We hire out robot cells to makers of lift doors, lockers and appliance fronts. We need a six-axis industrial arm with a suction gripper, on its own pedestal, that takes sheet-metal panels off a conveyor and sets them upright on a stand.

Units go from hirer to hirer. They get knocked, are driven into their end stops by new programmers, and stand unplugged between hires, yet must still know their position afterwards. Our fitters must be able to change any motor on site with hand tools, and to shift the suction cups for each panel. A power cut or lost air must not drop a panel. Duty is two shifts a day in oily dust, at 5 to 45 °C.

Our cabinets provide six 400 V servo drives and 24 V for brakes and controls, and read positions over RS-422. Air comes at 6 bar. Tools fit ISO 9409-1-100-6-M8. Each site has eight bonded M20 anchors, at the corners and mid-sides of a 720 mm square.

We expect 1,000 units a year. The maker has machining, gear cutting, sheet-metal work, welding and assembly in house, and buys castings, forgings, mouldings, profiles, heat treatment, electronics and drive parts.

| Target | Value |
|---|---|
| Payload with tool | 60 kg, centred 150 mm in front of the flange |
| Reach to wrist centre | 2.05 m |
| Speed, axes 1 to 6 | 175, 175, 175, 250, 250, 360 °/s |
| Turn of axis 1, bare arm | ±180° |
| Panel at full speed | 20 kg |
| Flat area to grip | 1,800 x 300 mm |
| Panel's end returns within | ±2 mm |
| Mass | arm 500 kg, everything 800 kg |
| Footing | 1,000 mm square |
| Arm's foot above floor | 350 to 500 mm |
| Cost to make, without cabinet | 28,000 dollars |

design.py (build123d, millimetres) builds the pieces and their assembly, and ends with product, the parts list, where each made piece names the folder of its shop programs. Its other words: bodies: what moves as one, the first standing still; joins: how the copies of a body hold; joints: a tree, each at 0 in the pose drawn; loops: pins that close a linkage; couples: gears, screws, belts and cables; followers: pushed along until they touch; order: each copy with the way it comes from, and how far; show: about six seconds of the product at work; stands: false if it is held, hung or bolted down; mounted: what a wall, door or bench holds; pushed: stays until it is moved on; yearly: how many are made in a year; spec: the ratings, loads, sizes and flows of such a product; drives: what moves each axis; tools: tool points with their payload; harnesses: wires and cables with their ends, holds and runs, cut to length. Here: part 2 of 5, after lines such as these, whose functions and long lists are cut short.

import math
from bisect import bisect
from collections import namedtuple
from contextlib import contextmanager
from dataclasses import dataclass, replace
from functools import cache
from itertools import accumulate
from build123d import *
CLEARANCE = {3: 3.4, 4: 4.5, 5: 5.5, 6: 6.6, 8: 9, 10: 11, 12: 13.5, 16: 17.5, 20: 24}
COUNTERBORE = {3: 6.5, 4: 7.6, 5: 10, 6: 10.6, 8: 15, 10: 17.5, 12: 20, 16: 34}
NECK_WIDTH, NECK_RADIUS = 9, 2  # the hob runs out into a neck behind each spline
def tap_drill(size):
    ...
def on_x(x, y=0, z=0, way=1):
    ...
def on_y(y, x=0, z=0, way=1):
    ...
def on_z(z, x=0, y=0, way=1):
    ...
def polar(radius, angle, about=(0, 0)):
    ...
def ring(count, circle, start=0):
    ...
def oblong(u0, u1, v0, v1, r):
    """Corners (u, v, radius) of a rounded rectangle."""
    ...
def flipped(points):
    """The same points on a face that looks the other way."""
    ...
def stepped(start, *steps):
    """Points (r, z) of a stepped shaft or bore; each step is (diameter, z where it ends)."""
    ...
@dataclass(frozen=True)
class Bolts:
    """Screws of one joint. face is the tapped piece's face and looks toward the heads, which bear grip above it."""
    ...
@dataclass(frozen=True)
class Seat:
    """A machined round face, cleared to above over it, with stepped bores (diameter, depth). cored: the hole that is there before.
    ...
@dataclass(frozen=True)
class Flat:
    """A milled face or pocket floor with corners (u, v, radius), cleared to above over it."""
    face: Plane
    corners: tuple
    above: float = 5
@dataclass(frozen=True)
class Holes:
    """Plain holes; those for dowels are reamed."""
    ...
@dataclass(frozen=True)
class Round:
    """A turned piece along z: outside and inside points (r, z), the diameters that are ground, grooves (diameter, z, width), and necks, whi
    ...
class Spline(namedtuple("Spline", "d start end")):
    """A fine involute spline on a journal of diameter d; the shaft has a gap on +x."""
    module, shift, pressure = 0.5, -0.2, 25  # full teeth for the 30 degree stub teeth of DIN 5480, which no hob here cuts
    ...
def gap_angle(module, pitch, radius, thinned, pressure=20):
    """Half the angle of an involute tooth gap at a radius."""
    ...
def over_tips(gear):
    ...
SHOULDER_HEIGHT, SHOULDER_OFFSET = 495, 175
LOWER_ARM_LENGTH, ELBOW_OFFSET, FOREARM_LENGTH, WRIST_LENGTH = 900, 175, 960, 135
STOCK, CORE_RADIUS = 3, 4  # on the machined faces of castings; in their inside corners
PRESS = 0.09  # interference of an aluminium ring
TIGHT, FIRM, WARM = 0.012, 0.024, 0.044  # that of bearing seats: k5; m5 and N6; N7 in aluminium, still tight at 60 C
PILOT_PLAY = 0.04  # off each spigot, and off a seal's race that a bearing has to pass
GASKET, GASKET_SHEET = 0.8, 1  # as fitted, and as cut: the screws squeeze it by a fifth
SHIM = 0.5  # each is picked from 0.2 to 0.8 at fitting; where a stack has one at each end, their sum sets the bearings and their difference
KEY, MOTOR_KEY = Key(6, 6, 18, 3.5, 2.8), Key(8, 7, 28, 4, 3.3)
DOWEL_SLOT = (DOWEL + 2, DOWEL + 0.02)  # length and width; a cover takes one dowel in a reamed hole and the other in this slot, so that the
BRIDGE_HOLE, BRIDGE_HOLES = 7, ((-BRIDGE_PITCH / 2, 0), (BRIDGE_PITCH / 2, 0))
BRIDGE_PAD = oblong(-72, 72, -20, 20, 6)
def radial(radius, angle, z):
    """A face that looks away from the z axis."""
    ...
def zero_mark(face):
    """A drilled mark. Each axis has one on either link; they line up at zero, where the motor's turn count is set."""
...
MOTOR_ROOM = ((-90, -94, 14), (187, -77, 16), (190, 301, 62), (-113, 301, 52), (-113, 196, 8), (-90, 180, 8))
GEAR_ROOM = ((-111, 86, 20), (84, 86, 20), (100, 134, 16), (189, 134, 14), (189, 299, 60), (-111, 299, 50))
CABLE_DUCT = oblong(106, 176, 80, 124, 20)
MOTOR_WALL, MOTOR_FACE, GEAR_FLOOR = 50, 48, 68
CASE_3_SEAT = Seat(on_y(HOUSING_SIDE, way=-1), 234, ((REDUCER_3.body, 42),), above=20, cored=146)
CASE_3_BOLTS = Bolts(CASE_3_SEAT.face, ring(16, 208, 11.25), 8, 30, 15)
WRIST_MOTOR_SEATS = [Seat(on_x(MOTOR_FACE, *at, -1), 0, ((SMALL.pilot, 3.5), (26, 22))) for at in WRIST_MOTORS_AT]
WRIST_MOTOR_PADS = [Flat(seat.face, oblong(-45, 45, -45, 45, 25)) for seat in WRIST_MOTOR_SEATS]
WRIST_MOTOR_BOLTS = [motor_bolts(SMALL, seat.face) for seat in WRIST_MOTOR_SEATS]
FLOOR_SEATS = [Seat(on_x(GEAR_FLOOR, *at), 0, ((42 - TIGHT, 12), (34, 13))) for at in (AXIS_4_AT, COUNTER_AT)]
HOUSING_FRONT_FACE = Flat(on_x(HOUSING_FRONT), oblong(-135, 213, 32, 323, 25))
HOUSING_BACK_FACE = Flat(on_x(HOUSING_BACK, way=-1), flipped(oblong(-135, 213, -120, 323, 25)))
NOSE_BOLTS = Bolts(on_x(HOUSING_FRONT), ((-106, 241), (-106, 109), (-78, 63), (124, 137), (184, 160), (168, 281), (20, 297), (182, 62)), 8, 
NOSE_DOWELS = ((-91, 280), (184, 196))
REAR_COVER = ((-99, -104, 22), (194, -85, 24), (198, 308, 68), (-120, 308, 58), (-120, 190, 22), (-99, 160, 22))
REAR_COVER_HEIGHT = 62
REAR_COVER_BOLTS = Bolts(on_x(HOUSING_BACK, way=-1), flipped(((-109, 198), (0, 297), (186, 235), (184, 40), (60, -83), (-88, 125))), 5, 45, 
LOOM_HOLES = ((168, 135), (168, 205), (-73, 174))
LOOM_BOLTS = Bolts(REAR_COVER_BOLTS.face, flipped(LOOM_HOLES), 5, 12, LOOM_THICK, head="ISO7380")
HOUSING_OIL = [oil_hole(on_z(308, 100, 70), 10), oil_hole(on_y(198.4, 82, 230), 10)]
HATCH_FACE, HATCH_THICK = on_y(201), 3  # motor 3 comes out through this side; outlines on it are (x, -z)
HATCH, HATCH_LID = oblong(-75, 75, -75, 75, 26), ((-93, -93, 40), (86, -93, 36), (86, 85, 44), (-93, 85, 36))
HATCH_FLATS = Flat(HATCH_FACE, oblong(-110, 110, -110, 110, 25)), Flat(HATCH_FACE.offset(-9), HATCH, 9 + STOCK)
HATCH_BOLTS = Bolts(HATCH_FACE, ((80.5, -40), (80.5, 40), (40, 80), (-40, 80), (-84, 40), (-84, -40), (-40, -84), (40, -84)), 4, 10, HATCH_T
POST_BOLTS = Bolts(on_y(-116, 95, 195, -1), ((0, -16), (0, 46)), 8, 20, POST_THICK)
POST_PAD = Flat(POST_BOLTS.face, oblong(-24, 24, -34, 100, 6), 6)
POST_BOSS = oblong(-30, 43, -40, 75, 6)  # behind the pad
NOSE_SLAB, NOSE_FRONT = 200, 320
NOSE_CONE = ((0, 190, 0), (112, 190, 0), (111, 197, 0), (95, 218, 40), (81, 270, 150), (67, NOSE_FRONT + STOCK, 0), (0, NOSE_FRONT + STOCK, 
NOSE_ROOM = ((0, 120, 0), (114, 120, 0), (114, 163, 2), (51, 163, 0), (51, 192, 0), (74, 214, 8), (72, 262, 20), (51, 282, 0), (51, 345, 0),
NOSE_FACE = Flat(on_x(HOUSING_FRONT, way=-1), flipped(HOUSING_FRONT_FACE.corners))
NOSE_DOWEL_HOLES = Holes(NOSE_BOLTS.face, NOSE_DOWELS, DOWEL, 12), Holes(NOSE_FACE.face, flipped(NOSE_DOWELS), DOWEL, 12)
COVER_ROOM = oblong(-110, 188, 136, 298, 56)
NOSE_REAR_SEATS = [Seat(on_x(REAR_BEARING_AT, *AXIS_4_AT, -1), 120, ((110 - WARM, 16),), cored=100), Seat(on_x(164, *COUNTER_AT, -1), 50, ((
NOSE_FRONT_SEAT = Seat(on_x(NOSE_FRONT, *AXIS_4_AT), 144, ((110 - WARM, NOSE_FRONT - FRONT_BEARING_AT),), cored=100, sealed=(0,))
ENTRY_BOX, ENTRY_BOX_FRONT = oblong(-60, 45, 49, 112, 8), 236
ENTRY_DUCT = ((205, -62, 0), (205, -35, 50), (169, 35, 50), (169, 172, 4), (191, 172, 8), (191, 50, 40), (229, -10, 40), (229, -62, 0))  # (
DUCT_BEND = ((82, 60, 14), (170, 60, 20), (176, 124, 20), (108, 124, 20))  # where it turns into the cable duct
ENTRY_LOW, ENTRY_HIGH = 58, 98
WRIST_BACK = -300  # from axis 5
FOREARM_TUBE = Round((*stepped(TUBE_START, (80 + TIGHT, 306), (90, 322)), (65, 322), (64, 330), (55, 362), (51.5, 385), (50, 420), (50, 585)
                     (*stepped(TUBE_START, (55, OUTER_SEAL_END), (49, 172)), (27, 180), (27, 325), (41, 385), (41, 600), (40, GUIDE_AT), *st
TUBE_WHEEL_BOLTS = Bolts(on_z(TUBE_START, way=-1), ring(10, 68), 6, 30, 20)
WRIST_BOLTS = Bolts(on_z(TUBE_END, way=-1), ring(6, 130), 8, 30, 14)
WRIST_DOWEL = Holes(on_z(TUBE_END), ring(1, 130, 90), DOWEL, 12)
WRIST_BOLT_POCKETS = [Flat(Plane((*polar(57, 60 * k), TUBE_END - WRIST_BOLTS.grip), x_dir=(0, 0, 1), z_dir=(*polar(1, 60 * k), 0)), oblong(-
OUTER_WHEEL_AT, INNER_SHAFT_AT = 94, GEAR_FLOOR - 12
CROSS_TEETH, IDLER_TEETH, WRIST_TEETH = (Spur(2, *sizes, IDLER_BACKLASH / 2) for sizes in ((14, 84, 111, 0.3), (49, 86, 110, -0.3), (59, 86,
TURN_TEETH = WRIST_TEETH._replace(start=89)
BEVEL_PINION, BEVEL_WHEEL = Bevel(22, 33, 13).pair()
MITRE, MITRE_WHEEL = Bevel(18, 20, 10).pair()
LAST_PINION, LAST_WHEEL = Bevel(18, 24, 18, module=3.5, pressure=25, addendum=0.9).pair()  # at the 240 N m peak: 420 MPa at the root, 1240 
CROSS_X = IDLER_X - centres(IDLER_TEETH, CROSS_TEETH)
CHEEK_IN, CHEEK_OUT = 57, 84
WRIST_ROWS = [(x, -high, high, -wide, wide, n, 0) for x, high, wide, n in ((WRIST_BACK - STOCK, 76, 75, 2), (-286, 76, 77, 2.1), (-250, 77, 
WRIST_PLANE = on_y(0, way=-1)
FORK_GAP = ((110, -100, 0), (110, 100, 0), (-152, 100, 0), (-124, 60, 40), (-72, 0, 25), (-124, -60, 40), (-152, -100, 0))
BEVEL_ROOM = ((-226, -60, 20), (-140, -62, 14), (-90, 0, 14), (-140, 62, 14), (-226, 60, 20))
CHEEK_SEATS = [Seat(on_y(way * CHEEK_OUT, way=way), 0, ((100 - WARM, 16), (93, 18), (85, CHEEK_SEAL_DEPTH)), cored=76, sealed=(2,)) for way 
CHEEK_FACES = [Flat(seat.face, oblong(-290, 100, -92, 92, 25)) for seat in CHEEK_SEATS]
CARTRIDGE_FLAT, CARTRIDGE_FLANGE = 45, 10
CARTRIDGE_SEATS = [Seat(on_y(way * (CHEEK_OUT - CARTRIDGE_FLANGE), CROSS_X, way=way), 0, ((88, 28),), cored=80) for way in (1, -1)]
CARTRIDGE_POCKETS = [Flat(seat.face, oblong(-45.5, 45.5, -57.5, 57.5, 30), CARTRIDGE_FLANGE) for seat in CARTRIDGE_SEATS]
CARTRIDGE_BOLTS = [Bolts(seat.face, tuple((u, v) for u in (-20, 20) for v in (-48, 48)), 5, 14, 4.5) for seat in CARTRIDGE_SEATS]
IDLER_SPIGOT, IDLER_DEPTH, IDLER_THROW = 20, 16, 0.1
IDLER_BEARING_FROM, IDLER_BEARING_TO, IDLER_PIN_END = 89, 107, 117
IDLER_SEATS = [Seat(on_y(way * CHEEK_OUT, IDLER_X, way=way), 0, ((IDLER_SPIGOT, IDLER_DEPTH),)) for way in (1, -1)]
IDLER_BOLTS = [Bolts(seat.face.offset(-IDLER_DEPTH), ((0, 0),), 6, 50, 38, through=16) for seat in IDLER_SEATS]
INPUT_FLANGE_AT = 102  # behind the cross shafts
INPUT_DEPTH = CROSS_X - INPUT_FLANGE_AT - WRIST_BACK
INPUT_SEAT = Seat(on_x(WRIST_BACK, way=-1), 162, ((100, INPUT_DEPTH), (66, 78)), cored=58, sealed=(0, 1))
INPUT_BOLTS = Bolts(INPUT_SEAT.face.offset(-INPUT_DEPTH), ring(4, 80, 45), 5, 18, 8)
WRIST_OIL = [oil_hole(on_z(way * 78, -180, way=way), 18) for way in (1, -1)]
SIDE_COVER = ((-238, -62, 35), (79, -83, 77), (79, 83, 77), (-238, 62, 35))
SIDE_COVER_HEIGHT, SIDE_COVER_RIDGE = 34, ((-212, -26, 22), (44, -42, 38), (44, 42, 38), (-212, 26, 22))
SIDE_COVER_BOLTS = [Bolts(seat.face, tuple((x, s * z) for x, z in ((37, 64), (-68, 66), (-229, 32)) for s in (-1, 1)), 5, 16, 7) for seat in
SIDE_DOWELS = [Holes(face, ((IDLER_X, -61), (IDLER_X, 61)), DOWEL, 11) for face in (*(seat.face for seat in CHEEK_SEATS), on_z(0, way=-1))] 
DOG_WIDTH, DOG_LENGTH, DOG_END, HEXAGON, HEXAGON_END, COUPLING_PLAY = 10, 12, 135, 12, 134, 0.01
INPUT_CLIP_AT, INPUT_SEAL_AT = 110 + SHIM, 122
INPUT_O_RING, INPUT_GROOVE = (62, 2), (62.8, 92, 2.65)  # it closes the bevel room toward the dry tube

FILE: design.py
INPUT_CARTRIDGE = Round(stepped(48, (66 - PILOT_PLAY, INPUT_FLANGE_AT), (94, 110), (66, INPUT_SEAL_AT)), stepped(48, (55, 58), (49, 100), (55, INPUT_SEAL_AT)), ground=(55,), grooves=(INPUT_GROOVE,))
INPUT_PINION = BEVEL_PINION.blank(44.5, ((41, 48 - SHIM), (35 + TIGHT, INPUT_CLIP_AT + 1), (35 - PILOT_PLAY, INPUT_SEAL_AT), (33, DOG_END)), ((28, 46), (22, 103), (28, DOG_END)),
                                  ground=(35 + TIGHT, 35 - PILOT_PLAY, 28), grooves=((33, INPUT_CLIP_AT, 1.6),))
MITRE_SHANK = MITRE.blank(27.5, ((19, 32 - SHIM), (15 + TIGHT, INPUT_CLIP_AT + 1), (15 - PILOT_PLAY, HEXAGON_END - 2)), ((0, HEXAGON_END),), ground=(15 + TIGHT, 15 - PILOT_PLAY), grooves=((14.3, INPUT_CLIP_AT, 1.1),))
MITRE_PINION = replace(MITRE_SHANK, outside=(*MITRE_SHANK.outside, (5.5, HEXAGON_END)))  # a cone leads its hexagon into the inner shaft
CROSS_CARTRIDGE = Round(stepped(48, (88 - PILOT_PLAY, CHEEK_OUT - CARTRIDGE_FLANGE), (124, CHEEK_OUT)), stepped(48, (42 - FIRM, 63), (36, 69), (42 - FIRM, CHEEK_OUT)), ground=(42 - FIRM,))
# A splined hub is shrunk on, tight on the flanks and on its ground pilot, and clamped by an end screw. The neck between spline and pilot is case-hardened.
CROSS_HUB_END = 23
CROSS_SPLINE = Spline(20, CROSS_HUB_END + END_GAP, 34.5)  # at the 97 N m peak of axis 5: 37 MPa on the flanks, 95 in the neck
CROSS_NECK = (CROSS_SPLINE.root - 0.1, CROSS_SPLINE.end, NECK_WIDTH)
CROSS_SHAFT = Round(stepped(CROSS_SPLINE.start, (over_tips(CROSS_SPLINE), CROSS_SPLINE.end + 1)) + stepped(CROSS_SPLINE.end + 2, (20 + TIGHT, CROSS_TEETH.start), (over_tips(CROSS_TEETH), CROSS_TEETH.end)),
                    ground=(20 + TIGHT,), necks=(CROSS_NECK,))
CROSS_BORES = (CROSS_SPLINE.bore, CROSS_SPLINE.end + 1), (20, 47.5)
CROSS_BEVEL = BEVEL_WHEEL.blank(34, ((40, 46), (29, 47.5)), CROSS_BORES, ground=(20,))
MITRE_RELIEF = (40, 52, 26)  # a ring groove in its face clears the mitre pinion's tips: its two diameters, and z of its floor
CROSS_MITRE = MITRE_WHEEL.blank(27.5, ((36, 46), (29, 47.5)), ((28.6, CROSS_HUB_END), *CROSS_BORES), ground=(20,))
BEVEL_SHIM, TURN_SHIM, INPUT_SHIM, MITRE_SHIM, TUBE_SHIM, TILT_SHIM, FLANGE_SHIM, NOSE_SHIM = (28, 21), (33, 26), (41, 36), (19, 15.3), (89, 80.5), (78, 70.5), (72, 65.5), (89.5, 83)
CROSS_SPACER, TURN_SPACER = (Round(stepped(start, (d + 7, end)), stepped(start, (d + 0.2, end))) for d, start, end in ((20, 62.5, 69.5), (25, 60.5, 63.5)))  # ground to each pair of taper bearings
CROSS_END_BOLT = Bolts(on_z(CROSS_SPLINE.start, way=-1), ((0, 0),), 8, 12, END_GRIP, head="ISO7380")
IDLER = Round(stepped(IDLER_TEETH.start, (over_tips(IDLER_TEETH), IDLER_TEETH.end)), stepped(IDLER_TEETH.start, (52 - FIRM, IDLER_BEARING_TO), (46, IDLER_TEETH.end)), ground=(52 - FIRM,))
IDLER_PIN_START, IDLER_HEAD_AT = CHEEK_OUT - IDLER_DEPTH + 0.5, CHEEK_OUT - IDLER_DEPTH + IDLER_BOLTS[0].grip
IDLER_PIN = Round(stepped(IDLER_PIN_START, (IDLER_SPIGOT - TIGHT, CHEEK_OUT), (33, IDLER_BEARING_FROM), (IDLER_SPIGOT - TIGHT, IDLER_PIN_END)),
                  stepped(IDLER_PIN_START, (CLEARANCE[6], IDLER_HEAD_AT), (COUNTERBORE[6], IDLER_PIN_END)), ground=(IDLER_SPIGOT - TIGHT,))
IDLER_JOURNAL = Round(stepped(IDLER_BEARING_FROM - 1, (25 - TIGHT, IDLER_BEARING_TO - END_GAP)), stepped(IDLER_BEARING_FROM - 1, (16, IDLER_BEARING_TO - END_GAP)))
TILT_SIDE, TILT_PILOT, TILT_FRONT = 55, 46, 106
TILT_JOURNAL = ((33.8, TILT_SIDE), *stepped(TILT_SIDE + 3, (70 - PILOT_PLAY, CHEEK_OUT - 17), (70 + FIRM, CHEEK_OUT + SHIM)))  # a cone opens the seal's lip
TILT_WHEEL = Round((*stepped(50, (TILT_PILOT - PILOT_PLAY, TILT_SIDE)), *TILT_JOURNAL, *stepped(CHEEK_OUT + SHIM, (78, WRIST_TEETH.start), (over_tips(WRIST_TEETH), WRIST_TEETH.end))),
                   stepped(50, (30, WRIST_TEETH.end)), ground=(70 + FIRM, 70 - PILOT_PLAY, TILT_PILOT - PILOT_PLAY))
TRUNNION = Round((*TILT_JOURNAL, *stepped(CHEEK_OUT + SHIM, (78, 88))), stepped(TILT_SIDE, (47 - FIRM, 61), (41, 63), (47 - FIRM, 88)),
                 ground=(70 + FIRM, 70 - PILOT_PLAY, 47 - FIRM))  # the cup of its inner bearing stands half in the tilt body, and centres it there
TILT_BOLTS = [Bolts(on_y(TILT_SIDE), ring(12, 57, 15), 6, 50, 41, through=22), Bolts(on_y(-TILT_SIDE, way=-1), ring(12, 58, 15), 5, 35, 27.5, through=10, narrow=9)]
TURN_HUB_END = 102
TURN_SPLINE = Spline(25, 91, TURN_HUB_END - END_GAP)  # at the 240 N m peak of axis 6: 45 MPa on the flanks, 80 in the neck
TURN_NECK = (TURN_SPLINE.root - 0.1, TURN_SPLINE.start - NECK_WIDTH, NECK_WIDTH)
TURN_WHEEL = Round(stepped(78, (34, 79), (42, TURN_TEETH.start), (over_tips(TURN_TEETH), TURN_TEETH.end)),
                   stepped(78, (25, TURN_SPLINE.start - 1), (TURN_SPLINE.bore, TURN_HUB_END), (36, TURN_TEETH.end)), ground=(25,))
TURN_SHANK = LAST_PINION.blank(44.5, ((33, 45.5), (25 + TIGHT, TURN_SPLINE.start - 2)), ((0, TURN_SPLINE.end),), ground=(25 + TIGHT,), necks=(TURN_NECK,))
TURN_PINION = replace(TURN_SHANK, outside=TURN_SHANK.outside + stepped(TURN_SPLINE.start - 1, (over_tips(TURN_SPLINE), TURN_SPLINE.end)))
TURN_END_BOLT = replace(CROSS_END_BOLT, face=on_z(TURN_SPLINE.end))
FLANGE_BEARINGS_AT = TILT_FRONT - SHIM - 26
FLANGE_BEVEL = LAST_WHEEL.blank(38, ((72, FLANGE_BEARINGS_AT - SHIM), (65 + TIGHT, 86)), ((34, 66), (0, 86)), across=85.5, ground=(65 + TIGHT,))  # it passes the bearings' shoulder
TILT_BARREL = ((0, -58, 0), (47, -58, 0), (56, -48, 6), (56, 48, 6), (47, 58, 0), (0, 58, 0))
TILT_NOSE = 109
TILT_SIDE_SEATS = [Seat(on_y(way * TILT_SIDE, way=way), 108, ((d, 12),), cored=38) for way, d in ((1, TILT_PILOT), (-1, 47 - TIGHT))]
TILT_FRONT_SEAT = Seat(on_x(TILT_FRONT), 118, ((90 - TIGHT, TILT_FRONT - FLANGE_BEARINGS_AT + SHIM), (86, 42)), cored=78)
RETAINER = Round(stepped(TILT_FRONT, (110, 119)), stepped(TILT_FRONT, (80, 112), (85, 119)))
RETAINER_BOLTS = Bolts(on_z(TILT_FRONT), ring(8, 100, 22.5), 4, 16, 8)
FLANGE_RECESS = 63  # ISO 9409-1-100-6-M8
TOOL_FLANGE = Round(stepped(86, (65 + TIGHT, TILT_FRONT - SHIM), (70, 121), (125, WRIST_LENGTH)), stepped(86, (34, WRIST_LENGTH - 6), (FLANGE_RECESS, WRIST_LENGTH)), ground=(65 + TIGHT, 70))
FLANGE_BOLTS = Bolts(on_z(86), ring(8, 48), 6, 35, 26)
KEY_AT = {"Countershaft": 22, "Inner shaft": INNER_SHAFT_AT + 22, "Outer shaft": OUTER_WHEEL_AT + 11}

# ---------------------------------------------------------------- zero marks of axes 1 to 6
ELBOW_MARK = Rot(0, 22.5, 0)  # between two screws of reducer 3
ZERO_MARKS = {piece: [zero_mark(face) for face in faces] for piece, faces in {
    "Base": [radial(143, 97.5, 160)],
    "Frame": [radial(170, 97.5, 210), on_z(RING_TAB[2][1], SHOULDER_OFFSET, -18)],
    "Lower arm": [on_y(ARM_TAB[1][0], 0, 212), Plane(Pos(0, 0, LOWER_ARM_LENGTH) * ELBOW_MARK * on_x(110, ELBOW_FACE - 8).location)],
    "Arm housing": [Plane(ELBOW_MARK * on_x(114.5, HOUSING_SIDE + 8).location)],
    "Gear cover": [on_z(ELBOW_OFFSET + 70, NOSE_FRONT - 8)],
    "Forearm tube": [on_y(64, 0, 330)],
    "Wrist housing": [on_z(82, 0, CHEEK_IN + 6)],
    "Tilt body": [on_z(56, 0, 40), on_y(TILT_NOSE / 2, TILT_FRONT - 8)],
    "Tool flange": [on_x(62.5, 0, WRIST_LENGTH - 7)]}.items()}

# ---------------------------------------------------------------- gripper: x out of the flange, y along the rails
PROFILE, PROFILE_LIP = 40, 4.5  # 40 x 40, slot 8
PROFILE_SLOT = ((4.1, 20), (4.1, 15.5), (10, 15.5), (10, 12.4), (5.4, 7.8))
RAIL_LENGTH, RAIL_SPACING = 1600, 170
CROSS_LENGTH, CROSS_AT = RAIL_SPACING + PROFILE, (-780, -550, -89, 89, 550, 780)
ADAPTER_THICK, ADAPTER_CORNER = 20, 6
ADAPTER = oblong(-109, 109, -CROSS_LENGTH / 2, CROSS_LENGTH / 2, ADAPTER_CORNER)
ADAPTER_HOLES = Holes(on_z(ADAPTER_THICK), tuple((y, z) for y in CROSS_AT[2:4] for z in (-75, 0, 75)), CLEARANCE[6], ADAPTER_THICK + 1, False)
TOOL_BOLTS = Bolts(on_z(0), ring(6, 100, 30), 8, 35, ADAPTER_THICK + 1.6, through=14, head="ISO4017")
TOOL_DOWEL = ((-50, 0),)
CENTRING_RING = Round(stepped(-6, (FLANGE_RECESS - PILOT_PLAY, 0)) + stepped(2, (FLANGE_RECESS + PRESS, ADAPTER_THICK - 1)), stepped(-6, (38, ADAPTER_THICK - 1)))
RAIL_BACK, RAIL_FRONT = ADAPTER_THICK + PROFILE, ADAPTER_THICK + 2 * PROFILE
BRACKET_LEG, BRACKET_WIDTH, BRACKET_THICK, BRACKET_HOLE = 38, 36, 5, 22
CUP_DROP, CUP_DIAMETER = 36, 80  # each stem hangs this far under its rail's middle
CUPS_AT = tuple((s * y, z - CUP_DROP) for z, along in ((RAIL_SPACING / 2, (740, 455)), (-RAIL_SPACING / 2, (772, 310))) for s in (-1, 1) for y in along)
HOLDER_WIDTH, HOLDER_THICK = 30, 5
STEM_BACK, STEM_SHOULDER, STEM_FRONT = 62, RAIL_FRONT + HOLDER_THICK, RAIL_FRONT + HOLDER_THICK + 20
CUP_STEM = Round(stepped(STEM_BACK, (13.5, 84), (16, STEM_SHOULDER), (21, STEM_FRONT)), stepped(STEM_BACK, (6, STEM_FRONT)), grooves=((13.5, STEM_SHOULDER - 4, 4),))
STEM_THREAD, G_QUARTER, G_EIGHTH = (16, 1.5), (13.16, 1.337), (9.73, 0.907)
PLATE_THICK = 3
VALVE_PLATE, EJECTOR_PLATE = (-410, -170), (150, 410)
VALVE_HOLES, EJECTOR_HOLES = ((-310, -36), (-310, 36)), tuple((y, z) for y in (202, 360) for z in (-40, 40))
TOOL_BRIDGE_AT = -238
VALVE_PLATE_HOLES = ((-390, 85), *((TOOL_BRIDGE_AT + u, 85) for u, _ in BRIDGE_HOLES), (-390, -85), (-190, -85))
EJECTOR_PLATE_HOLES = tuple((y, z) for y in (170, 390) for z in (-85, 85))


# ---------------------------------------------------------------- lofted bodies
def cross_section(x, y0, y1, z0, z1, n, mid, slope, side):
    """The outline across X at x: y0 to y1 wide at height mid, z0 to z1 high. n: 2 an ellipse, 3 full, 6 nearly square; (above, below) if they differ. Both halves lean in from mid by slope, the draft."""
    y, half, edges = (y0 + y1) / 2, (y1 - y0) / 2, []
    for high, power in zip((z1 - mid, z0 - mid), n if isinstance(n, tuple) else (n, n)):
        if abs(high) < 1e-6:
            edges.append(Edge.make_line((x, y1, mid), (x, y0, mid)))
            continue
        lean = min(slope * abs(high), 0.6 * half)
        turns = [k * math.pi / 400 for k in range(401)]
        rise = [abs(math.sin(t)) ** (2 / power) if 0 < k < 400 else 0 for k, t in enumerate(turns)]
        fine = [Vector(x, y + (half - lean * r) * math.copysign(abs(math.cos(t)) ** (2 / power), math.cos(t)), mid + high * r) for t, r in zip(turns, rise)]
        run = [0, *accumulate((b - a).length for a, b in zip(fine, fine[1:]))]
        spots = [(bisect(run, s := run[-1] * k / 12) - 1, s) for k in range(1, 12)]
        points = [fine[0], *(fine[i] + (fine[i + 1] - fine[i]) * ((s - run[i]) / (run[i + 1] - run[i])) for i, s in spots), fine[-1]]
        ways = [Vector(0, -lean, way * high).normalized() * (run[-1] / 12) for way in (1, -1)]
        edges.append(Edge.make_spline(points, ways, parameters=list(range(13)), scale=False))
    return Wire([edges[side < 0], Edge.make_line((x, y0, mid), (x, y1, mid))] if side else edges)


def rounded(s, depth, how):
    """Rows that close the end s over depth: a "dome", a barrel about "y" or "z" (which narrows at its tip, for draft), or "flat" with an edge of that radius."""
    x, y0, y1, z0, z1, n, mid = s
    y, out = (y0 + y1) / 2, []
    for f in (0.12, 0.2, 0.3, 0.4, 0.5, 0.6, 0.7, 0.8, 0.87, 0.93, 0.97, 0.99, 1):
        fy, fz = {"dome": (f, f), "y": (1, f), "z": (f, 1 - (1 - f) ** 4 * 1.3), "flat": (1, 1)}[how]
        edge = abs(depth) * (1 - f) * (how == "flat")
        out.append((x + depth * (1 - math.sqrt(1 - f * f)), y + (y0 - y) * fy + edge, y + (y1 - y) * fy - edge, mid + (z0 - mid) * fz + edge, mid + (z1 - mid) * fz - edge, n, mid))
    return out


def even(rows):
    """Rows at even steps, on curves that pass through the given ones and never overshoot them: a loft through uneven sections bulges."""
    flat = [(*r[:5], *(r[5] if isinstance(r[5], tuple) else (r[5], r[5])), r[6]) for r in rows]
    steps = [math.hypot(b[0] - a[0], max(abs(v - u) for u, v in zip(a[1:5], b[1:5]))) for a, b in zip(flat, flat[1:])]
    rates = [[(v - u) / h for u, v in zip(a, b)] for a, b, h in zip(flat, flat[1:], steps)]
    slopes = [rates[0], *([2 * p * q / (p + q) if p * q > 0 else 0 for p, q in zip(a, b)] for a, b in zip(rates, rates[1:])), rates[-1]]
    out, count = [], min(max(round(sum(steps) / 15), 20), 40)
    for i in range(count):
        s, k = i * sum(steps) / (count - 1), 0
        while k < len(steps) - 1 and s > steps[k]:
            s, k = s - steps[k], k + 1
        t, h = s / steps[k], steps[k]
        r = [(1 + 2 * t) * (1 - t) ** 2 * a + t * (1 - t) ** 2 * h * p + t * t * (3 - 2 * t) * b + t * t * (t - 1) * h * q for a, b, p, q in zip(flat[k], flat[k + 1], slopes[k], slopes[k + 1])]
        out.append((*r[:5], (r[5], r[6]), r[7]))
    return out


def laid(rows, wall, start, end, past):
    rows = [(*r[:5], r[5] if len(r) > 5 else 2.5, r[6] if len(r) > 6 else (r[3] + r[4]) / 2) for r in rows]
    if wall:
        slope = lambda k, i: (rows[min(k + 1, len(rows) - 1)][i] - rows[max(k - 1, 0)][i]) / (rows[min(k + 1, len(rows) - 1)][0] - rows[max(k - 1, 0)][0])
        rows = [(r[0], *(r[i] + wall * math.hypot(1, slope(k, i)) * (1 if i % 2 else -1) for i in range(1, 5)), *r[5:]) for k, r in enumerate(rows)]
    for way, how in ((1, start), (-1, end)):
        first, rest = (rows[0], rows[1:]) if way > 0 else (rows[-1], rows[-2::-1])
        first = (first[0] + way * (wall if how else -past * bool(wall)), *first[1:])
        rows = ((rounded(first, way * max(how[0] - wall, 1), how[1]) if how else [first]) + rest)[::way]
    return even(rows)


def body(rows, wall=0.0, start=None, end=None, side=0, past=1.0, draft=1.5, at=Plane.XY):
    """A smooth solid along X through rows (x, y0, y1, z0, z1, n, mid); n and mid may be left off; mid = z0 (a flat bottom) is for solid bodies with square or dome ends only.
    start, end: (depth, "dome", "y", "z" or "flat") closes that end inside the first or last x, round or with an edge radius, and the next row lies further in than depth; None cuts it square and leaves it open.
    With wall: the room inside, which runs past an open end. side: 1 or -1 gives only what lies above or below mid; a room then reaches 1 past it, so that a half shell is the one less the other. at: where X, Y and Z lie."""
    rows = [(*r[:6], r[6] - side * bool(wall)) for r in laid(rows, wall, start, end, past)]
    near = [(rows[max(k - 1, 0)], rows[min(k + 1, len(rows) - 1)]) for k in range(len(rows))]
    steep = [min(math.hypot(1, max(abs(b[1] - a[1]), abs(b[2] - a[2])) / (b[0] - a[0])), 4) for a, b in near]
    return Solid.make_loft([at * cross_section(*r, math.tan(math.radians(draft)) * s, side) for r, s in zip(rows, steep)])


# ---------------------------------------------------------------- sketches and features
UP, DOWN = (Align.CENTER, Align.CENTER, Align.MIN), (Align.CENTER, Align.CENTER, Align.MAX)


def outline(corners, inset=0):
    """A closed wire through corners (u, v, radius), drawn in by inset."""
    points = [Vector(u, v) for u, v, _ in corners]
    hand = math.copysign(1, sum(a.cross(b).Z for a, b in zip(points, points[1:] + points[:1])))
    bends = []
    for a, p, b, corner in zip(points[-1:] + points, points, points[1:] + points[:1], corners):
        u, v = (p - a).normalized(), (b - p).normalized()
        turn = math.atan2(u.cross(v).Z, u.dot(v))
        p = p + Vector(-u.Y - v.Y, u.X + v.X) * (hand * inset / (1 + u.dot(v)))
        r = max(corner[2] - inset * math.copysign(1, turn * hand), 0.5) if corner[2] else 0
        reach = r * abs(math.tan(turn / 2))
        bends.append((p - u * reach, p + (v - u).normalized() * (r / math.cos(turn / 2) - r), p + v * reach) if r else (p,))
    edges = []
    for bend, after in zip(bends, bends[1:] + bends[:1]):
        edges += [Edge.make_three_point_arc(*bend)] if len(bend) == 3 else []
        edges.append(Edge.make_line(bend[-1], after[0]))
    return Wire(edges)


def prism(face, corners, start, end, inset=0):
    return Solid.extrude(face.offset(start) * Face(outline(corners, inset)), face.z_dir * (end - start))


def drafted(face, corners, *levels):
    """A solid through one outline at levels (height, inset): a wall with its draft."""
    return Solid.make_loft([face.offset(z) * outline(corners, inset) for z, inset in levels], ruled=True)


def blended(face, *levels):
    """A solid through levels (height, corners)."""
    return Solid.make_loft([face.offset(z) * outline(corners) for z, corners in levels], ruled=True)


def spun(face, corners):
    """A solid of revolution about the face's normal, from corners (r, height, radius)."""
    return face * Solid.revolve(Plane.XZ * Face(outline(corners)), 360, Axis.Z)


def rod(face, d, start, end):
    return Solid.make_cylinder(d / 2, end - start, face.offset(start))


def crowned(solid, face, radius):
    """The solid with the edges of its topmost face rounded."""
    return solid.fillet(radius, solid.faces().sort_by(Axis(face.origin, face.z_dir))[-1].edges())


def softened(solid, face, radius):
    """The solid with the edges of both its end faces rounded."""
    return crowned(crowned(solid, face, radius), -face, radius)


def blend_in(casting, solid, radius):
    """Adds the solid, with a fillet where it meets the rest."""
    add(solid)
    fillet(casting.edges(Select.NEW), radius)


def drill_point(d, depth):
    return (d / 2, -depth, 0), (0, -depth - 0.3 * d, 0)


def at_each(face, points, corners):
    add([spun(Plane(face.location * Pos(u, v)), corners) for u, v in points], mode=Mode.SUBTRACT)


def tap(*joints):
    for bolts in joints:
        r, core = bolts.size / 2, tap_drill(bolts.size)
        below = ((0, -bolts.thread, 0),) if bolts.through else ((core / 2, -bolts.thread, 0), *drill_point(core, bolts.drilled))
        at_each(bolts.face, bolts.points, ((0, 1, 0), (r, 1, 0), (r, -bolts.thread, 0), *below))


def clear(bolts, top=0):
    """Clearance holes, counterbored from top down to the heads' seats."""
    r, wide = CLEARANCE[bolts.size] / 2, bolts.counterbore / 2
    above = ((r, bolts.grip, 0), (wide, bolts.grip, 0), (wide, top, 0), (0, top, 0)) if top else ((r, bolts.grip + 1, 0), (0, bolts.grip + 1, 0))
    at_each(bolts.face, bolts.points, ((0, 0, 0), (r, 0, 0), *above))


def drill(*patterns):
    for holes in patterns:
        at_each(holes.face, holes.points, ((0, 1, 0), (holes.d / 2, 1, 0), *drill_point(holes.d, holes.depth)))


def bore(*seats):
    for seat in seats:
        points, level = [(seat.faced / 2, seat.above), (seat.faced / 2, 0)] if seat.faced else [(seat.bores[0][0] / 2 + seat.lead_in(0)[0], seat.above)], 0
        for k, (d, depth) in enumerate(seat.bores):
            lead = seat.lead_in(k)
            points += [(d / 2 + lead[0], level), (d / 2, level - lead[1])] if lead else [(d / 2, level)]
            points.append((d / 2, level := -depth))
        add(spun(seat.face, [(r, z, 0) for r, z in ((0, seat.above), *points, (0, level))]), mode=Mode.SUBTRACT)


def mill(*flats):
    for flat in flats:
        add(prism(flat.face, flat.corners, 0, flat.above), mode=Mode.SUBTRACT)


def half_section(piece):
    with BuildSketch(Plane.XZ) as sketch:
        Polygon(*piece.outline(), align=None)
        for d, z, width in piece.grooves:
            with Locations((d / 2, z)):
                Rectangle(5, width, align=(Align.MIN, Align.MIN), mode=Mode.SUBTRACT)
        for d, z, width in piece.necks:
            with Locations((d / 2, z)):
                RectangleRounded(5, width, NECK_RADIUS, align=(Align.MIN, Align.MIN), mode=Mode.SUBTRACT)
    return sketch.sketch


def tooth_gaps(gear):
    """All tooth gaps of a finished spur gear, 1 below the start of the teeth."""
    m, pitch = gear.module, gear.module * gear.teeth / 2
    sunk, thinned = (0.87 - gear.shift) * m, gear.thinned - 2 * gear.shift * m * math.tan(math.radians(20))

    def root(slope):  # what the hob's tip radius cuts
        along = sunk / math.tan(math.radians(slope))
        u, v = along + polar(0.38 * m, slope)[0], pitch - sunk - polar(0.38 * m, slope)[1]
        return math.hypot(u, v), math.atan2(u, v) - (along - 0.064 * m - gear.thinned / 2) / pitch
    foot, top = root(20)[0], pitch + (1.2 + gear.shift) * m
    radii = [foot + (top - foot) * share for share in ((0.1, 0.25, 0.6, 1) if gear.teeth < 30 else (0.5, 1))]
    points = [root(slope) for slope in (90, 45, 20)] + [(r, gap_angle(m, pitch, r, thinned)) for r in radii]
    edges = [Edge.make_three_point_arc(*(polar(r, side * math.degrees(a)) for r, a in points[k:k + 3])) for side in (1, -1) for k in range(0, len(points) - 1, 2)]
    edges += [Edge.make_line(*(polar(r, side * math.degrees(a)) for side in (1, -1))) for r, a in (points[0], points[-1])]
    with BuildSketch(Plane.XY.offset(gear.start - 1)) as sketch:
        with PolarLocations(0, gear.teeth):
            add(Face(Wire(edges)))
    return sketch.sketch


def hob(gear):
    extrude(tooth_gaps(gear), gear.end - gear.start + 2, dir=(0, 0, 1), mode=Mode.SUBTRACT)


def spline_section(flanks):
    arcs = [Edge.make_three_point_arc(*flank) for flank in flanks]
    return Face(Wire(arcs + [Edge.make_line(a[-1], b[0]) for a, b in zip(flanks, flanks[1:] + flanks[:1])]))


def spline_shaft(spline):
    with BuildSketch(on_z(spline.start - NECK_RADIUS)) as gaps:
        Circle(spline.d)
        add(spline_section(spline.flanks(spline.root, spline.d, TIGHT)), mode=Mode.SUBTRACT)
    extrude(gaps.sketch, spline.end - spline.start + 2 * NECK_RADIUS, dir=(0, 0, 1), mode=Mode.SUBTRACT)


def spline_hub(spline):
    extrude(on_z(spline.start - 2) * spline_section(spline.hub_flanks()), spline.end - spline.start + 4, dir=(0, 0, 1), mode=Mode.SUBTRACT)


def bevel_flank(gear):
    """The +y flank of a gap at the heel; the whole flank runs from it toward the apex."""
    return Edge.make_three_point_arc(*(gear.flank(h) for h in (-gear.dedendum, 0, gear.addendum + 0.2)))


def cut_bevel_teeth(gear):
    left = bevel_flank(gear)
    right = left.mirror(Plane.XZ)
    heel = [[flank @ t for t in (0, 0.5, 1)] for flank in (left, right)]
    plane = Plane(heel[0][0], z_dir=(heel[0][2] - heel[0][0]).cross(heel[1][0] - heel[0][0]))

    def gap(share):
        a, b = ([p * (share * plane.origin.dot(plane.z_dir) / p.dot(plane.z_dir)) for p in flank] for flank in heel)
        return Wire([Edge.make_three_point_arc(*a), Edge.make_line(a[2], b[2]), Edge.make_three_point_arc(*b[::-1]), Edge.make_line(b[0], a[0])])
    with PolarLocations(0, gear.teeth):
        add(Solid.make_loft([gap(gear.toe - 0.03), gap(1.03)], ruled=True), mode=Mode.SUBTRACT)


def keyseat_floor(d, z, key=KEY):
    return Plane((d / 2 - key.seat, 0, z), x_dir=(0, 0, 1), z_dir=(1, 0, 0))

def keyseat(d, z, key=KEY):
    with BuildSketch(keyseat_floor(d, z, key)) as seat:
        SlotOverall(key.length, key.width)
    extrude(seat.sketch, key.height, mode=Mode.SUBTRACT)


def dowel_slot_floor(holes):
    """Under the second of two dowels; x points at the first."""
    (u0, v0), (u, v) = holes.points
    return Plane(holes.face.location * Pos(u, v, -holes.depth) * Rot(0, 0, math.degrees(math.atan2(v0 - v, u0 - u))))


def hole_and_slot(holes):
    drill(replace(holes, points=holes.points[:1]))
    with BuildSketch(dowel_slot_floor(holes)) as slot:
        SlotOverall(*DOWEL_SLOT)
    extrude(slot.sketch, holes.depth + 1, mode=Mode.SUBTRACT)


def keyway(d, start, end, key=KEY):
    with Locations((0, 0, start)):
        Box(d / 2 + key.way, key.width, end - start, align=(Align.MIN, Align.CENTER, Align.MIN), mode=Mode.SUBTRACT)


def pierced(corners, *patterns):
    """A flat blank: the outline less patterns of round holes (diameter, points)."""
    with BuildSketch() as sketch:
        add(Face(outline(corners)))
        for d, points in patterns:
            with Locations(*points):
                Circle(d / 2, mode=Mode.SUBTRACT)
    return sketch.sketch


# ---------------------------------------------------------------- castings: each is a skin less its cores, then machined
def side_print(face, d, length=25):
    """A round core print that also moulds the face behind it."""
    return spun(face, ((0, STOCK, 0), (d / 2, STOCK, 0), (d / 2, length, 0), (0, length + d / 5, 0)))


@cache
def base_skin():
    with BuildPart() as skin:
        add(spun(Plane.XY, BASE_OUTSIDE))
        add(crowned(drafted(Plane.XY, oblong(BOX_BACK - 30, -165, -BOX_HALF, BOX_HALF, 16), (BASE_RIM, 0), (BOX_TOP, 4)), Plane.XY, 6))
        for a in FOOT_ANGLES:
            blend_in(skin, Rot(0, 0, a) * blended(Plane.XY, *FOOT), 3)
        add(crowned(drafted(Plane.XY, STOP_LUG, (BOX_TOP - 5, 0), (STOP_LUG_TOP, 1)), Plane.XY, 4))
        add([blended(Plane.XY, *levels) for levels in (STOP_LUG_FLARE, STOP_LUG_RIB)])
        with Locations(*[Rot(0, 0, a) for a in BASE_RIBS]):
            add(blended(Plane.XY, (110, oblong(135, 212, -6, 6, 3)), (127, oblong(135, 200, -5, 5, 3)), (146, oblong(135, 150, -4, 4, 3))))
        with Locations(*[Rot(0, 0, a) for a in FOOT_ANGLES]):
            add(blended(Plane.XY, (FOOT_HEIGHT + STOCK, oblong(224, 300, -25, 25, 16)), (126, oblong(206, 300, -27, 27, 12)), (158, oblong(150, 300, -28, 28, 12))), mode=Mode.SUBTRACT)
    return skin.part


@cache
def base_cores():
    with BuildPart() as room:
        add(spun(Plane.XY, BASE_INSIDE))
        add(prism(on_x(0), BOX_OPENING, BOX_BACK - 10, -180))
        add(softened(prism(on_x(0), oblong(-136, 136, 16, 151, 12), BOX_BACK + 18, -177), on_x(0), CORE_RADIUS))
        add(prism(Plane.XY, oblong(BOX_BACK - 32, BOX_BACK - STOCK, -BOX_HALF - 2, BOX_HALF + 2, 0), BASE_RIM - 2, BOX_TOP + 2))
        with Locations(*[Rot(0, 0, a) for a in FOOT_ANGLES]):
            add(blended(Plane.XY, (-STOCK, oblong(207, 300, -42, 42, 20)), (125, oblong(194, 300, -40, 40, 20))), mode=Mode.SUBTRACT)
        add(prism(on_x(BASE_EARTH.face.origin.X), EARTH_BOSS, -STOCK, 20), mode=Mode.SUBTRACT)
        add([rod(Plane(place), 24, -30, 0) for place in BASE_BRIDGE.places(Pos(), 0)], mode=Mode.SUBTRACT)
    return [room.part]


def make_base():
    with BuildPart() as base:
        add(base_skin())
        add(base_cores(), mode=Mode.SUBTRACT)
        bore(BASE_TOP_SEAT, BASE_UNDER_SEAT, BASE_COVER_SEAT, *FOOT_SOLES)
        mill(BOX_FACE, BASE_EARTH_PAD)
        clear(FOOT_HOLES, FOOT_HEIGHT + 5)
        clear(CARRIER_1_BOLTS)
        tap(PANEL_BOLTS, BASE_BRIDGE, BASE_EARTH, CABLE_TUBE_BOLTS, BASE_COVER_BOLTS, BASE_DRAIN)
        drill(FOOT_GUIDE_HOLES, DRAIN_MOUTH, *DRAIN_WAYS, *ZERO_MARKS["Base"])
    return base.part


@cache
def frame_skin():
    side = on_y(0, way=-1)  # outlines on it are (x, z), and heights run toward -y
    with BuildPart() as skin:
        add(body(FRAME_NECK, at=Plane((0, 0, 0), x_dir=(0, 0, 1), z_dir=(0, 1, 0))))
        add(drafted(side, NECK_RELIEF, (-NECK_RELIEF_SIDE, 0), (130, -4)), mode=Mode.SUBTRACT)
        add(spun(Plane.XY, FRAME_DRUM))
        add(spun(on_y(0, SHOULDER_OFFSET, SHOULDER_HEIGHT), FRAME_RING))
        add([blended(on_y(0, SHOULDER_OFFSET, SHOULDER_HEIGHT).rotated((0, a, 0)), *SHOULDER_OIL_BOSS) for a in (0, 180)])
        add(drafted(side, MOTOR_1_TOWER, (-110, 2.5), (0, 0), (44, 1)))
        add(drafted(side, STOP_BOSS, (-46, 1.5), (0, 0), (46, 1.5)))
        add(drafted(side, RING_TAB, (-42, 1), (0, 0), (25, 0.6)))
        add(FRONT_STOP_AT * drafted(side, FRONT_STOP, (45, 0), (FRONT_STOP_END, 1.1)))
        add(blended(side, *REAR_STOP))
        for bridge in FRAME_BRIDGES:
            x, y, z = bridge.face.origin
            add(drafted(side, oblong(x - 66, x + 66, 276, z + 5, 4), (0, 0), (-y - math.copysign(14, y), 2.4)))
    return skin.part


def stop_pocket():
    """The vee in which the stop pin swings; its flanks are the pin's stops."""
    swing, half = math.radians(STOP_SWING), STOP_PIN_WIDTH / 2
    top, mouth = half / math.cos(swing), half / math.cos(swing) + 30 * math.tan(swing)
    corners = ((mouth, -30, 0), (top, 0, 0), (top, half + 2, 12), (-top, half + 2, 12), (-top, 0, 0), (-mouth, -30, 0))
    return prism(on_x(STOP_PIVOT[0], 0, STOP_PIVOT[1]), corners, -STOP_POCKET / 2, STOP_POCKET / 2)


@cache
def frame_cores():
    with BuildPart() as room:
        add(spun(Plane.XY, FRAME_GEAR_ROOM))
        add(rod(MOTOR_1_SEAT.face, 76, -80, -42))
        add(softened(prism(MOTOR_1_SEAT.face, oblong(-60, 20, -62, 62, 20), -56, -30), Plane.XY, CORE_RADIUS))
        add(softened(prism(Plane.XY, oblong(100, 194, -46, 74, 45), 254, 297), Plane.XY, CORE_RADIUS))  # lightens the neck
    shoulder = ((0, -55, 0), (66, -55, 0), (68, -29, 0), (68, 46, 8), (52, 46, 0), (51, 90, 0), (0, 90, 0))
    return [room.part, spun(on_y(0, SHOULDER_OFFSET, SHOULDER_HEIGHT), shoulder), stop_pocket()]


def make_frame():
    with BuildPart() as frame:
        add(frame_skin())
        add(frame_cores(), mode=Mode.SUBTRACT)
        mill(MOTOR_1_PAD, REAR_STOP_FACE, *[Flat(bridge.face, BRIDGE_PAD) for bridge in FRAME_BRIDGES])
        bore(SKIRT_SEAT, TUBE_SEAL_SEAT, MOTOR_1_SEAT, CARRIER_2_SEAT, MOTOR_2_SEAT)
        clear(CARRIER_2_BOLTS, CARRIER_2_BOLTS.grip + 5)
        tap(CASE_1_BOLTS, MOTOR_1_BOLTS, MOTOR_2_BOLTS, *FRAME_BRIDGES, *FRAME_OIL, *SHOULDER_OIL)
        drill(STOP_PIVOT_HOLE, *ZERO_MARKS["Frame"])
    return frame.part


@cache
def lower_arm_skin():
    with BuildPart() as skin:
        add(body(ARM_ROWS, start=(85, "y"), at=ARM_PLANE))
        add(spun(on_y(HUB_FACE, way=-1), ARM_HUB))
        blend_in(skin, spun(on_y(ELBOW_FACE, 0, LOWER_ARM_LENGTH, -1), ELBOW_HUB), 8)
        for bolts in (*ARM_BRIDGES, ARM_EARTH):
            (_, y, z), end = bolts.face.origin, bolts.points[-1][0] + 11
            add(drafted(on_x(0), oblong(y - STOCK, y + 24, z - 15, z + 15, 3), (-end, 0.02 * end), (0, 0), (end, 0.02 * end)))
        for damper, root in zip(DAMPER_BOLTS, (-12, -90)):
            add(drafted(damper.face, oblong(-27, 27, -27, 27, 5), (root, 0.02 * root - 0.5), (STOCK, 0)))
        for bolts in ARM_BOSSES:
            (_, y, z), end = bolts.face.origin, bolts.points[1][0] + 12
            add(drafted(on_x(0), oblong(y - 1.3, y + 30, z - 12, z + 12, 4), (-end, 1.5), (0, 0), (end, 1.5)))
        add(drafted(on_x(0), SHOULDER_DAMPER_BOSS, (-30, 8), (0, 0), (SHOULDER_DAMPER.face.origin.X + STOCK, 1.8)))
        add(drafted(on_x(0), ARM_TAB, (-24, 0.5), (0, 0), (10, 0.2)))
        add(drafted(HUB_PLUG.face, HUB_PLUG_BOSS, (-14, -2.5), (0, 0)))
        add(drafted(on_x(0), ELBOW_LUG, (-ELBOW_LUG_HALF, 0.4), (0, 0), (ELBOW_LUG_HALF, 0.4)) - prism(ELBOW_DAMPERS[0].face, oblong(-40, 40, -30, 30, 0), 0, 30))
    return skin.part


def lower_arm_prints():
    return [side_print(HUB_SEAT.face, 344, 40), side_print(CARRIER_3_SEAT.face, 226), side_print(CAP_SEAT.face, 156)]


@cache
def lower_arm_cores():
    with BuildPart() as room:
        add(body(ARM_ROWS, ARM_WALL, start=(85, "y"), past=-10, at=ARM_PLANE))
        add([rod(CARRIER_3_SEAT.face, 170, -3 - ELBOW_WEB - STOCK, 5), rod(CAP_SEAT.face, 160, -18, 5), rod(HUB_SEAT.face, 334, -32, 40), rod(HUB_SEAT.face, 368, -10, 40)], mode=Mode.SUBTRACT)
        add(prism(SHOULDER_DAMPER.face, oblong(-32, 32, -30, 30, 10), -22, 30), mode=Mode.SUBTRACT)
        add([boss for bolts in (*ARM_BOSSES, ARM_EARTH) for boss in bosses(bolts.face, bolts.points, 22, -20, 0)], mode=Mode.SUBTRACT)
        add(spun(on_y(HUB_FACE, way=-1), ARM_HUB_ROOM))
        add(rod(CAP_SEAT.face, 114, STOCK - CAP_SEAT.bores[0][1] + 1, 10))
        add(rod(CARRIER_3_SEAT.face, 60, -40, 10))
        add(lower_arm_prints())
    return [room.part]


def make_lower_arm():
    with BuildPart() as arm:
        add(lower_arm_skin())
        add(lower_arm_cores(), mode=Mode.SUBTRACT)
        bore(HUB_SEAT, CARRIER_3_SEAT, CAP_SEAT, *[Seat(damper.face, DAMPER_PAD) for damper in DAMPER_BOLTS])
        mill(SHOULDER_DAMPER_POCKET, ARM_EARTH_PAD, *[Flat(bridge.face, BRIDGE_PAD) for bridge in ARM_BRIDGES])
        clear(CARRIER_3_BOLTS)
        tap(CASE_2_BOLTS, CAP_BOLTS, *ARM_BRIDGES, ARM_EARTH, *ARM_BOSSES, *DAMPER_BOLTS, SHOULDER_DAMPER, *ELBOW_DAMPERS, HUB_PLUG)
        drill(*ZERO_MARKS["Lower arm"])
    return arm.part


@cache
def arm_housing_skin():
    with BuildPart() as skin:
        add(drafted(on_x(0), HOUSING_TOP, (HOUSING_BACK - STOCK, 2.1), (0, 0), (HOUSING_FRONT + STOCK, 2.5)))
        add(blended(on_x(0), *HOUSING_BELLY))
        add(spun(CASE_3_SEAT.face, ((0, STOCK, 0), (114.5, STOCK, 0), (114.5, -44, 8), (84, -72, 0), (0, -72, 0))))
        add(drafted(on_x(0), oblong(-120, -89, 10, 70, 5), (0, 0), (132, 2.5)))
        add(drafted(on_x(0), HOUSING_NOSE, (0, 0), (HOUSING_NOSE_END, 3)))
        add(blended(on_x(0), *[(x, oblong(186, HATCH_FACE.origin.Y + STOCK - slope, low + slope, 96 - slope, 3)) for x, low, slope in ((-95, -87.5, 1.8), (0, -88.5, 0), (61, -86.5, 1.2), (86.5, -62.5, 1.7))]))  # the hatch's rim
        add(drafted(on_x(0), oblong(0, 145, -52, -18, 6), (83, 3), (90, 0)), mode=Mode.SUBTRACT)
    return skin.part


def bosses(face, points, d, start, end):
    return [rod(Plane(face.location * Pos(u, v)), d, start, end) for u, v in points]


@cache
def arm_housing_cores():
    x, y, z = HOUSING_RELIEF
    with BuildPart() as motors:
        add(crowned(prism(on_x(0), MOTOR_ROOM, HOUSING_BACK - 20, MOTOR_WALL), on_x(0), CORE_RADIUS))
        add(rod(CASE_3_SEAT.face, 227, -34, 0), mode=Mode.SUBTRACT)
        add(bosses(REAR_COVER_BOLTS.face, REAR_COVER_BOLTS.points, 18, -22, STOCK), mode=Mode.SUBTRACT)
        add([prism(on_x(HOUSING_BACK, y + math.copysign(11, y), z), oblong(-19, 19, -8, 8, 7.5), -STOCK, 18) for y, z in LOOM_HOLES], mode=Mode.SUBTRACT)  # ears for the harness plate
        add([prism(seat.face, oblong(-41, 41, -41, 41, 14), -5, 2) for seat in WRIST_MOTOR_SEATS], mode=Mode.SUBTRACT)
        add(prism(on_y(0), HATCH, HOUSING_SIDE + 38, HATCH_FACE.origin.Y - 7))
        add(prism(on_x(0), CABLE_DUCT, MOTOR_WALL - 5, HOUSING_FRONT + 20))
        add(rod(CASE_3_SEAT.face, 184, -39, 10))
        add(rod(CASE_3_SEAT.face, 232, STOCK, 40))
        add(prism(on_y(y, way=-1), oblong(HOUSING_BACK - 20, x, 0, z, 0), 0, 40) - rod(CASE_3_SEAT.face, REDUCER_3.flange, HOUSING_SIDE - y, STOCK))  # the seat of reducer 3 runs on through the step
    with BuildPart() as gears:
        add(crowned(prism(on_x(0), GEAR_ROOM, GEAR_FLOOR, HOUSING_FRONT + 20), on_x(0, way=-1), CORE_RADIUS))
        add(rod(CASE_3_SEAT.face, 250, -36, 20), mode=Mode.SUBTRACT)
        add(bosses(NOSE_BOLTS.face, NOSE_BOLTS.points + NOSE_DOWELS, 22, -28, STOCK), mode=Mode.SUBTRACT)
        add(prism(POST_BOLTS.face, POST_BOSS, -10, 0), mode=Mode.SUBTRACT)
        add(bosses(POST_BOLTS.face, POST_BOLTS.points, 20, -24, 0), mode=Mode.SUBTRACT)
    return [motors.part, gears.part]


def make_arm_housing():
    with BuildPart() as housing:
        add(arm_housing_skin())
        add(arm_housing_cores(), mode=Mode.SUBTRACT)
        mill(HOUSING_FRONT_FACE, HOUSING_BACK_FACE, POST_PAD, *WRIST_MOTOR_PADS, *HATCH_FLATS)
        bore(CASE_3_SEAT, *WRIST_MOTOR_SEATS, *FLOOR_SEATS)
        tap(CASE_3_BOLTS, NOSE_BOLTS, REAR_COVER_BOLTS, LOOM_BOLTS, POST_BOLTS, HATCH_BOLTS, *WRIST_MOTOR_BOLTS, *HOUSING_OIL)
        drill(NOSE_DOWEL_HOLES[0], *ZERO_MARKS["Arm housing"])
    return housing.part


@cache
def gear_cover_skin():
    with BuildPart() as skin:
        add(crowned(drafted(on_x(0), HOUSING_TOP, (HOUSING_FRONT - STOCK, 2.3), (NOSE_SLAB, 4)), on_x(0), 12))
        add(spun(on_x(0, *AXIS_4_AT), NOSE_CONE))
        blend_in(skin, crowned(drafted(on_x(0), ENTRY_BOX, (NOSE_SLAB - 20, 0), (ENTRY_BOX_FRONT, 1.2)), on_x(0), 4), 4)
        blend_in(skin, spun(on_x(0, *COUNTER_AT), ((0, 190, 0), (70, 190, 0), (70, 199, 0), (52, 216, 20), (0, 219, 0))), 12)
    return skin.part


@cache
def gear_cover_cores():
    with BuildPart() as gears:
        add(crowned(prism(on_x(0), COVER_ROOM, 120, NOSE_SLAB - 11), on_x(0), CORE_RADIUS))
        add([rod(on_x(163, *AXIS_4_AT), 132, 0, 40), rod(on_x(162, *COUNTER_AT), 60, 0, 40)], mode=Mode.SUBTRACT)
        add(bosses(NOSE_BOLTS.face, NOSE_BOLTS.points + NOSE_DOWELS, 24, -STOCK, 70), mode=Mode.SUBTRACT)
        add(spun(on_x(0, *AXIS_4_AT), NOSE_ROOM))
    with BuildPart() as duct:
        add(prism(Plane.XY, ENTRY_DUCT, ENTRY_LOW, ENTRY_HIGH))
        add(blended(on_x(0), (120, CABLE_DUCT), (140, CABLE_DUCT), (166, DUCT_BEND), (190, DUCT_BEND)))
    return [gears.part, duct.part]


def make_gear_cover():
    with BuildPart() as cover:
        add(gear_cover_skin())
        add(gear_cover_cores(), mode=Mode.SUBTRACT)
        mill(NOSE_FACE)
        bore(NOSE_FRONT_SEAT, *NOSE_REAR_SEATS)
        clear(NOSE_BOLTS, NOSE_SLAB - HOUSING_FRONT + 2)
        hole_and_slot(NOSE_DOWEL_HOLES[1])
        drill(*ZERO_MARKS["Gear cover"])
    return cover.part


def make_forearm_tube():
    with BuildPart() as tube:
        revolve(half_section(FOREARM_TUBE))
        mill(*WRIST_BOLT_POCKETS)
        clear(WRIST_BOLTS)
        tap(TUBE_WHEEL_BOLTS)
        drill(WRIST_DOWEL, *ZERO_MARKS["Forearm tube"])
    return tube.part


ALONG_X = on_x(0).location  # lays a turned piece's z along a link's x
WRIST_TUBE_BOLTS = replace(WRIST_BOLTS, face=on_x(WRIST_BACK, way=-1))
WRIST_TUBE_DOWEL = replace(WRIST_DOWEL, face=WRIST_TUBE_BOLTS.face, points=flipped(WRIST_DOWEL.points))


@cache
def wrist_housing_skin():
    with BuildPart() as skin:
        add(body(WRIST_ROWS, end=(82, "z"), at=WRIST_PLANE))
        Box(800, 2 * (CHEEK_OUT + STOCK), 300, mode=Mode.INTERSECT)
    return skin.part

@cache
def wrist_housing_cores():
    with BuildPart() as gap:
        add(prism(WRIST_PLANE, FORK_GAP, -CHEEK_IN, CHEEK_IN))
        add(rod(WRIST_PLANE, 78, -100, 100))
    with BuildPart() as room:
        add(softened(prism(WRIST_PLANE, BEVEL_ROOM, -52, 52), WRIST_PLANE, CORE_RADIUS))
        add(rod(on_y(0, CROSS_X), 82, -100, 100))
        add(spun(INPUT_SEAT.face, ((0, 10, 0), (47, 10, 0), (47, STOCK - INPUT_DEPTH, 0), (30, STOCK - INPUT_DEPTH, 0), (30, -80, 0), (0, -80, 0))))
        add(side_print(INPUT_SEAT.face, 158))
    return [gap.part, room.part]


def make_wrist_housing():
    with BuildPart() as housing:
        add(wrist_housing_skin())
        add(wrist_housing_cores(), mode=Mode.SUBTRACT)
        mill(*CHEEK_FACES, *CARTRIDGE_POCKETS)
        bore(INPUT_SEAT, *CHEEK_SEATS, *CARTRIDGE_SEATS, *IDLER_SEATS)
        tap(WRIST_TUBE_BOLTS, INPUT_BOLTS, *CARTRIDGE_BOLTS, *IDLER_BOLTS, *SIDE_COVER_BOLTS, *WRIST_OIL)
        drill(WRIST_TUBE_DOWEL, *SIDE_DOWELS[:2], *ZERO_MARKS["Wrist housing"])
    return housing.part


@cache
def tilt_body_skin():
    with BuildPart() as skin:
        add(spun(on_y(0), TILT_BARREL))
        add(rod(on_x(0), TILT_NOSE, 0, TILT_FRONT + STOCK))
    return skin.part


def tilt_body_prints():
    return [side_print(seat.face, 100, 16) for seat in TILT_SIDE_SEATS] + [side_print(TILT_FRONT_SEAT.face, 114)]


@cache
def tilt_body_cores():
    with BuildPart() as room:
        add(spun(on_y(0), ((0, -70, 0), (20, -70, 0), (20, -47, 0), (46, -47, 14), (46, 45.5, 14), (20, 45.5, 0), (20, 70, 0), (0, 70, 0))))
        add(spun(on_x(0), ((0, 12, 0), (45, 12, 0), (45, 64, 0), (40, 70, 0), (40, 120, 0), (0, 120, 0))))
        add(tilt_body_prints())
    return [room.part]


TILT_RETAINER_BOLTS = replace(RETAINER_BOLTS, face=on_x(TILT_FRONT))


def make_tilt_body():
    with BuildPart() as tilt:
        add(tilt_body_skin())
        add(tilt_body_cores(), mode=Mode.SUBTRACT)
        bore(TILT_FRONT_SEAT, *TILT_SIDE_SEATS)
        tap(TILT_RETAINER_BOLTS, *TILT_BOLTS)
        drill(*ZERO_MARKS["Tilt body"])
    return tilt.part


# Cast covers stand on their rim, z = 0, with stock under it.
RIM_STOCK = 2
RIM_FACE = Flat(on_z(0, way=-1), oblong(-400, 400, -400, 400, 25))
OWN_REAR_BOLTS = replace(REAR_COVER_BOLTS, face=Plane.XY, grip=REAR_COVER_BOLTS.grip - GASKET)
OWN_SIDE_BOLTS = replace(SIDE_COVER_BOLTS[0], face=Plane.XY)
SIDE_NOTCH, SIDE_NOTCH_WALL = oblong(-5.2, 18, -5.2, 5.2, 5), 4.5  # a boss follows each screw notch, and keeps this wall toward the oil
SIDE_COVER_NOTCHES = [Flat(Plane(place * Rot(0, 0, outward)), SIDE_NOTCH, SIDE_COVER_HEIGHT - place.position.Z) for place, outward in zip(OWN_SIDE_BOLTS.places(Pos()), (-60, 60, -90, 90, 180, 180))]


def dished(corners, height, slope, edge, wall=0):
    return crowned(drafted(Plane.XY, corners, (-RIM_STOCK - bool(wall), wall), (height - wall, wall + slope)), Plane.XY, edge - wall)


def screw_bosses(bolts, d):
    return [Solid.make_cone(d / 2, d / 2 + 2.5, 80, on_z(-RIM_STOCK - 1, u, v)) for u, v in bolts.points]


def motor_cover_skin():
    return dished(MOTOR_COVER, MOTOR_COVER_HEIGHT, 1.5, 8)


def motor_cover_core():
    with BuildPart() as room:
        add(dished(MOTOR_COVER_ROOM, MOTOR_COVER_HEIGHT, 1.5, 8, COVER_WALL))
        with PolarLocations(0, 4):
            add(dished(MOTOR_COVER_POCKET, MOTOR_COVER_HEIGHT, 1.5, 8, COVER_WALL))
    return room.part


def make_motor_cover():
    with BuildPart() as cover:
        add(motor_cover_skin())
        add(motor_cover_core(), mode=Mode.SUBTRACT)
        mill(RIM_FACE, *MOTOR_COVER_NOTCHES)
        clear(MOTOR_COVER_BOLTS, MOTOR_COVER_HEIGHT + 2)
    return cover.part


def rear_cover_skin():
    return dished(flipped(REAR_COVER), REAR_COVER_HEIGHT, 3, 16)


def rear_cover_core():
    with BuildPart() as room:
        add(dished(flipped(REAR_COVER), REAR_COVER_HEIGHT, 3, 16, COVER_WALL))
        for place, outward in zip(OWN_REAR_BOLTS.places(Pos(), -RIM_STOCK - 1), (180, 90, 0, 0, -90, 180)):  # screw bosses, each run into its wall
            add(drafted(Plane(place * Rot(0, 0, outward)), oblong(-8, 30, -8, 8, 7.5), (0, 0), (80, -1.6)), mode=Mode.SUBTRACT)
    return room.part


def make_rear_cover():
    with BuildPart() as cover:
        add(rear_cover_skin())
        add(rear_cover_core(), mode=Mode.SUBTRACT)
        mill(RIM_FACE)
        clear(OWN_REAR_BOLTS, REAR_COVER_HEIGHT + 2)
    return cover.part


def side_cover_skin():
    with BuildPart() as skin:
        add(crowned(drafted(Plane.XY, SIDE_COVER, (-RIM_STOCK, 0), (9, 0.4), (SIDE_COVER_HEIGHT, 10)), Plane.XY, 4))
        add(drafted(Plane.XY, SIDE_COVER_RIDGE, (SIDE_COVER_HEIGHT - 1, 0), (SIDE_COVER_HEIGHT + 4, 6)))
    return skin.part
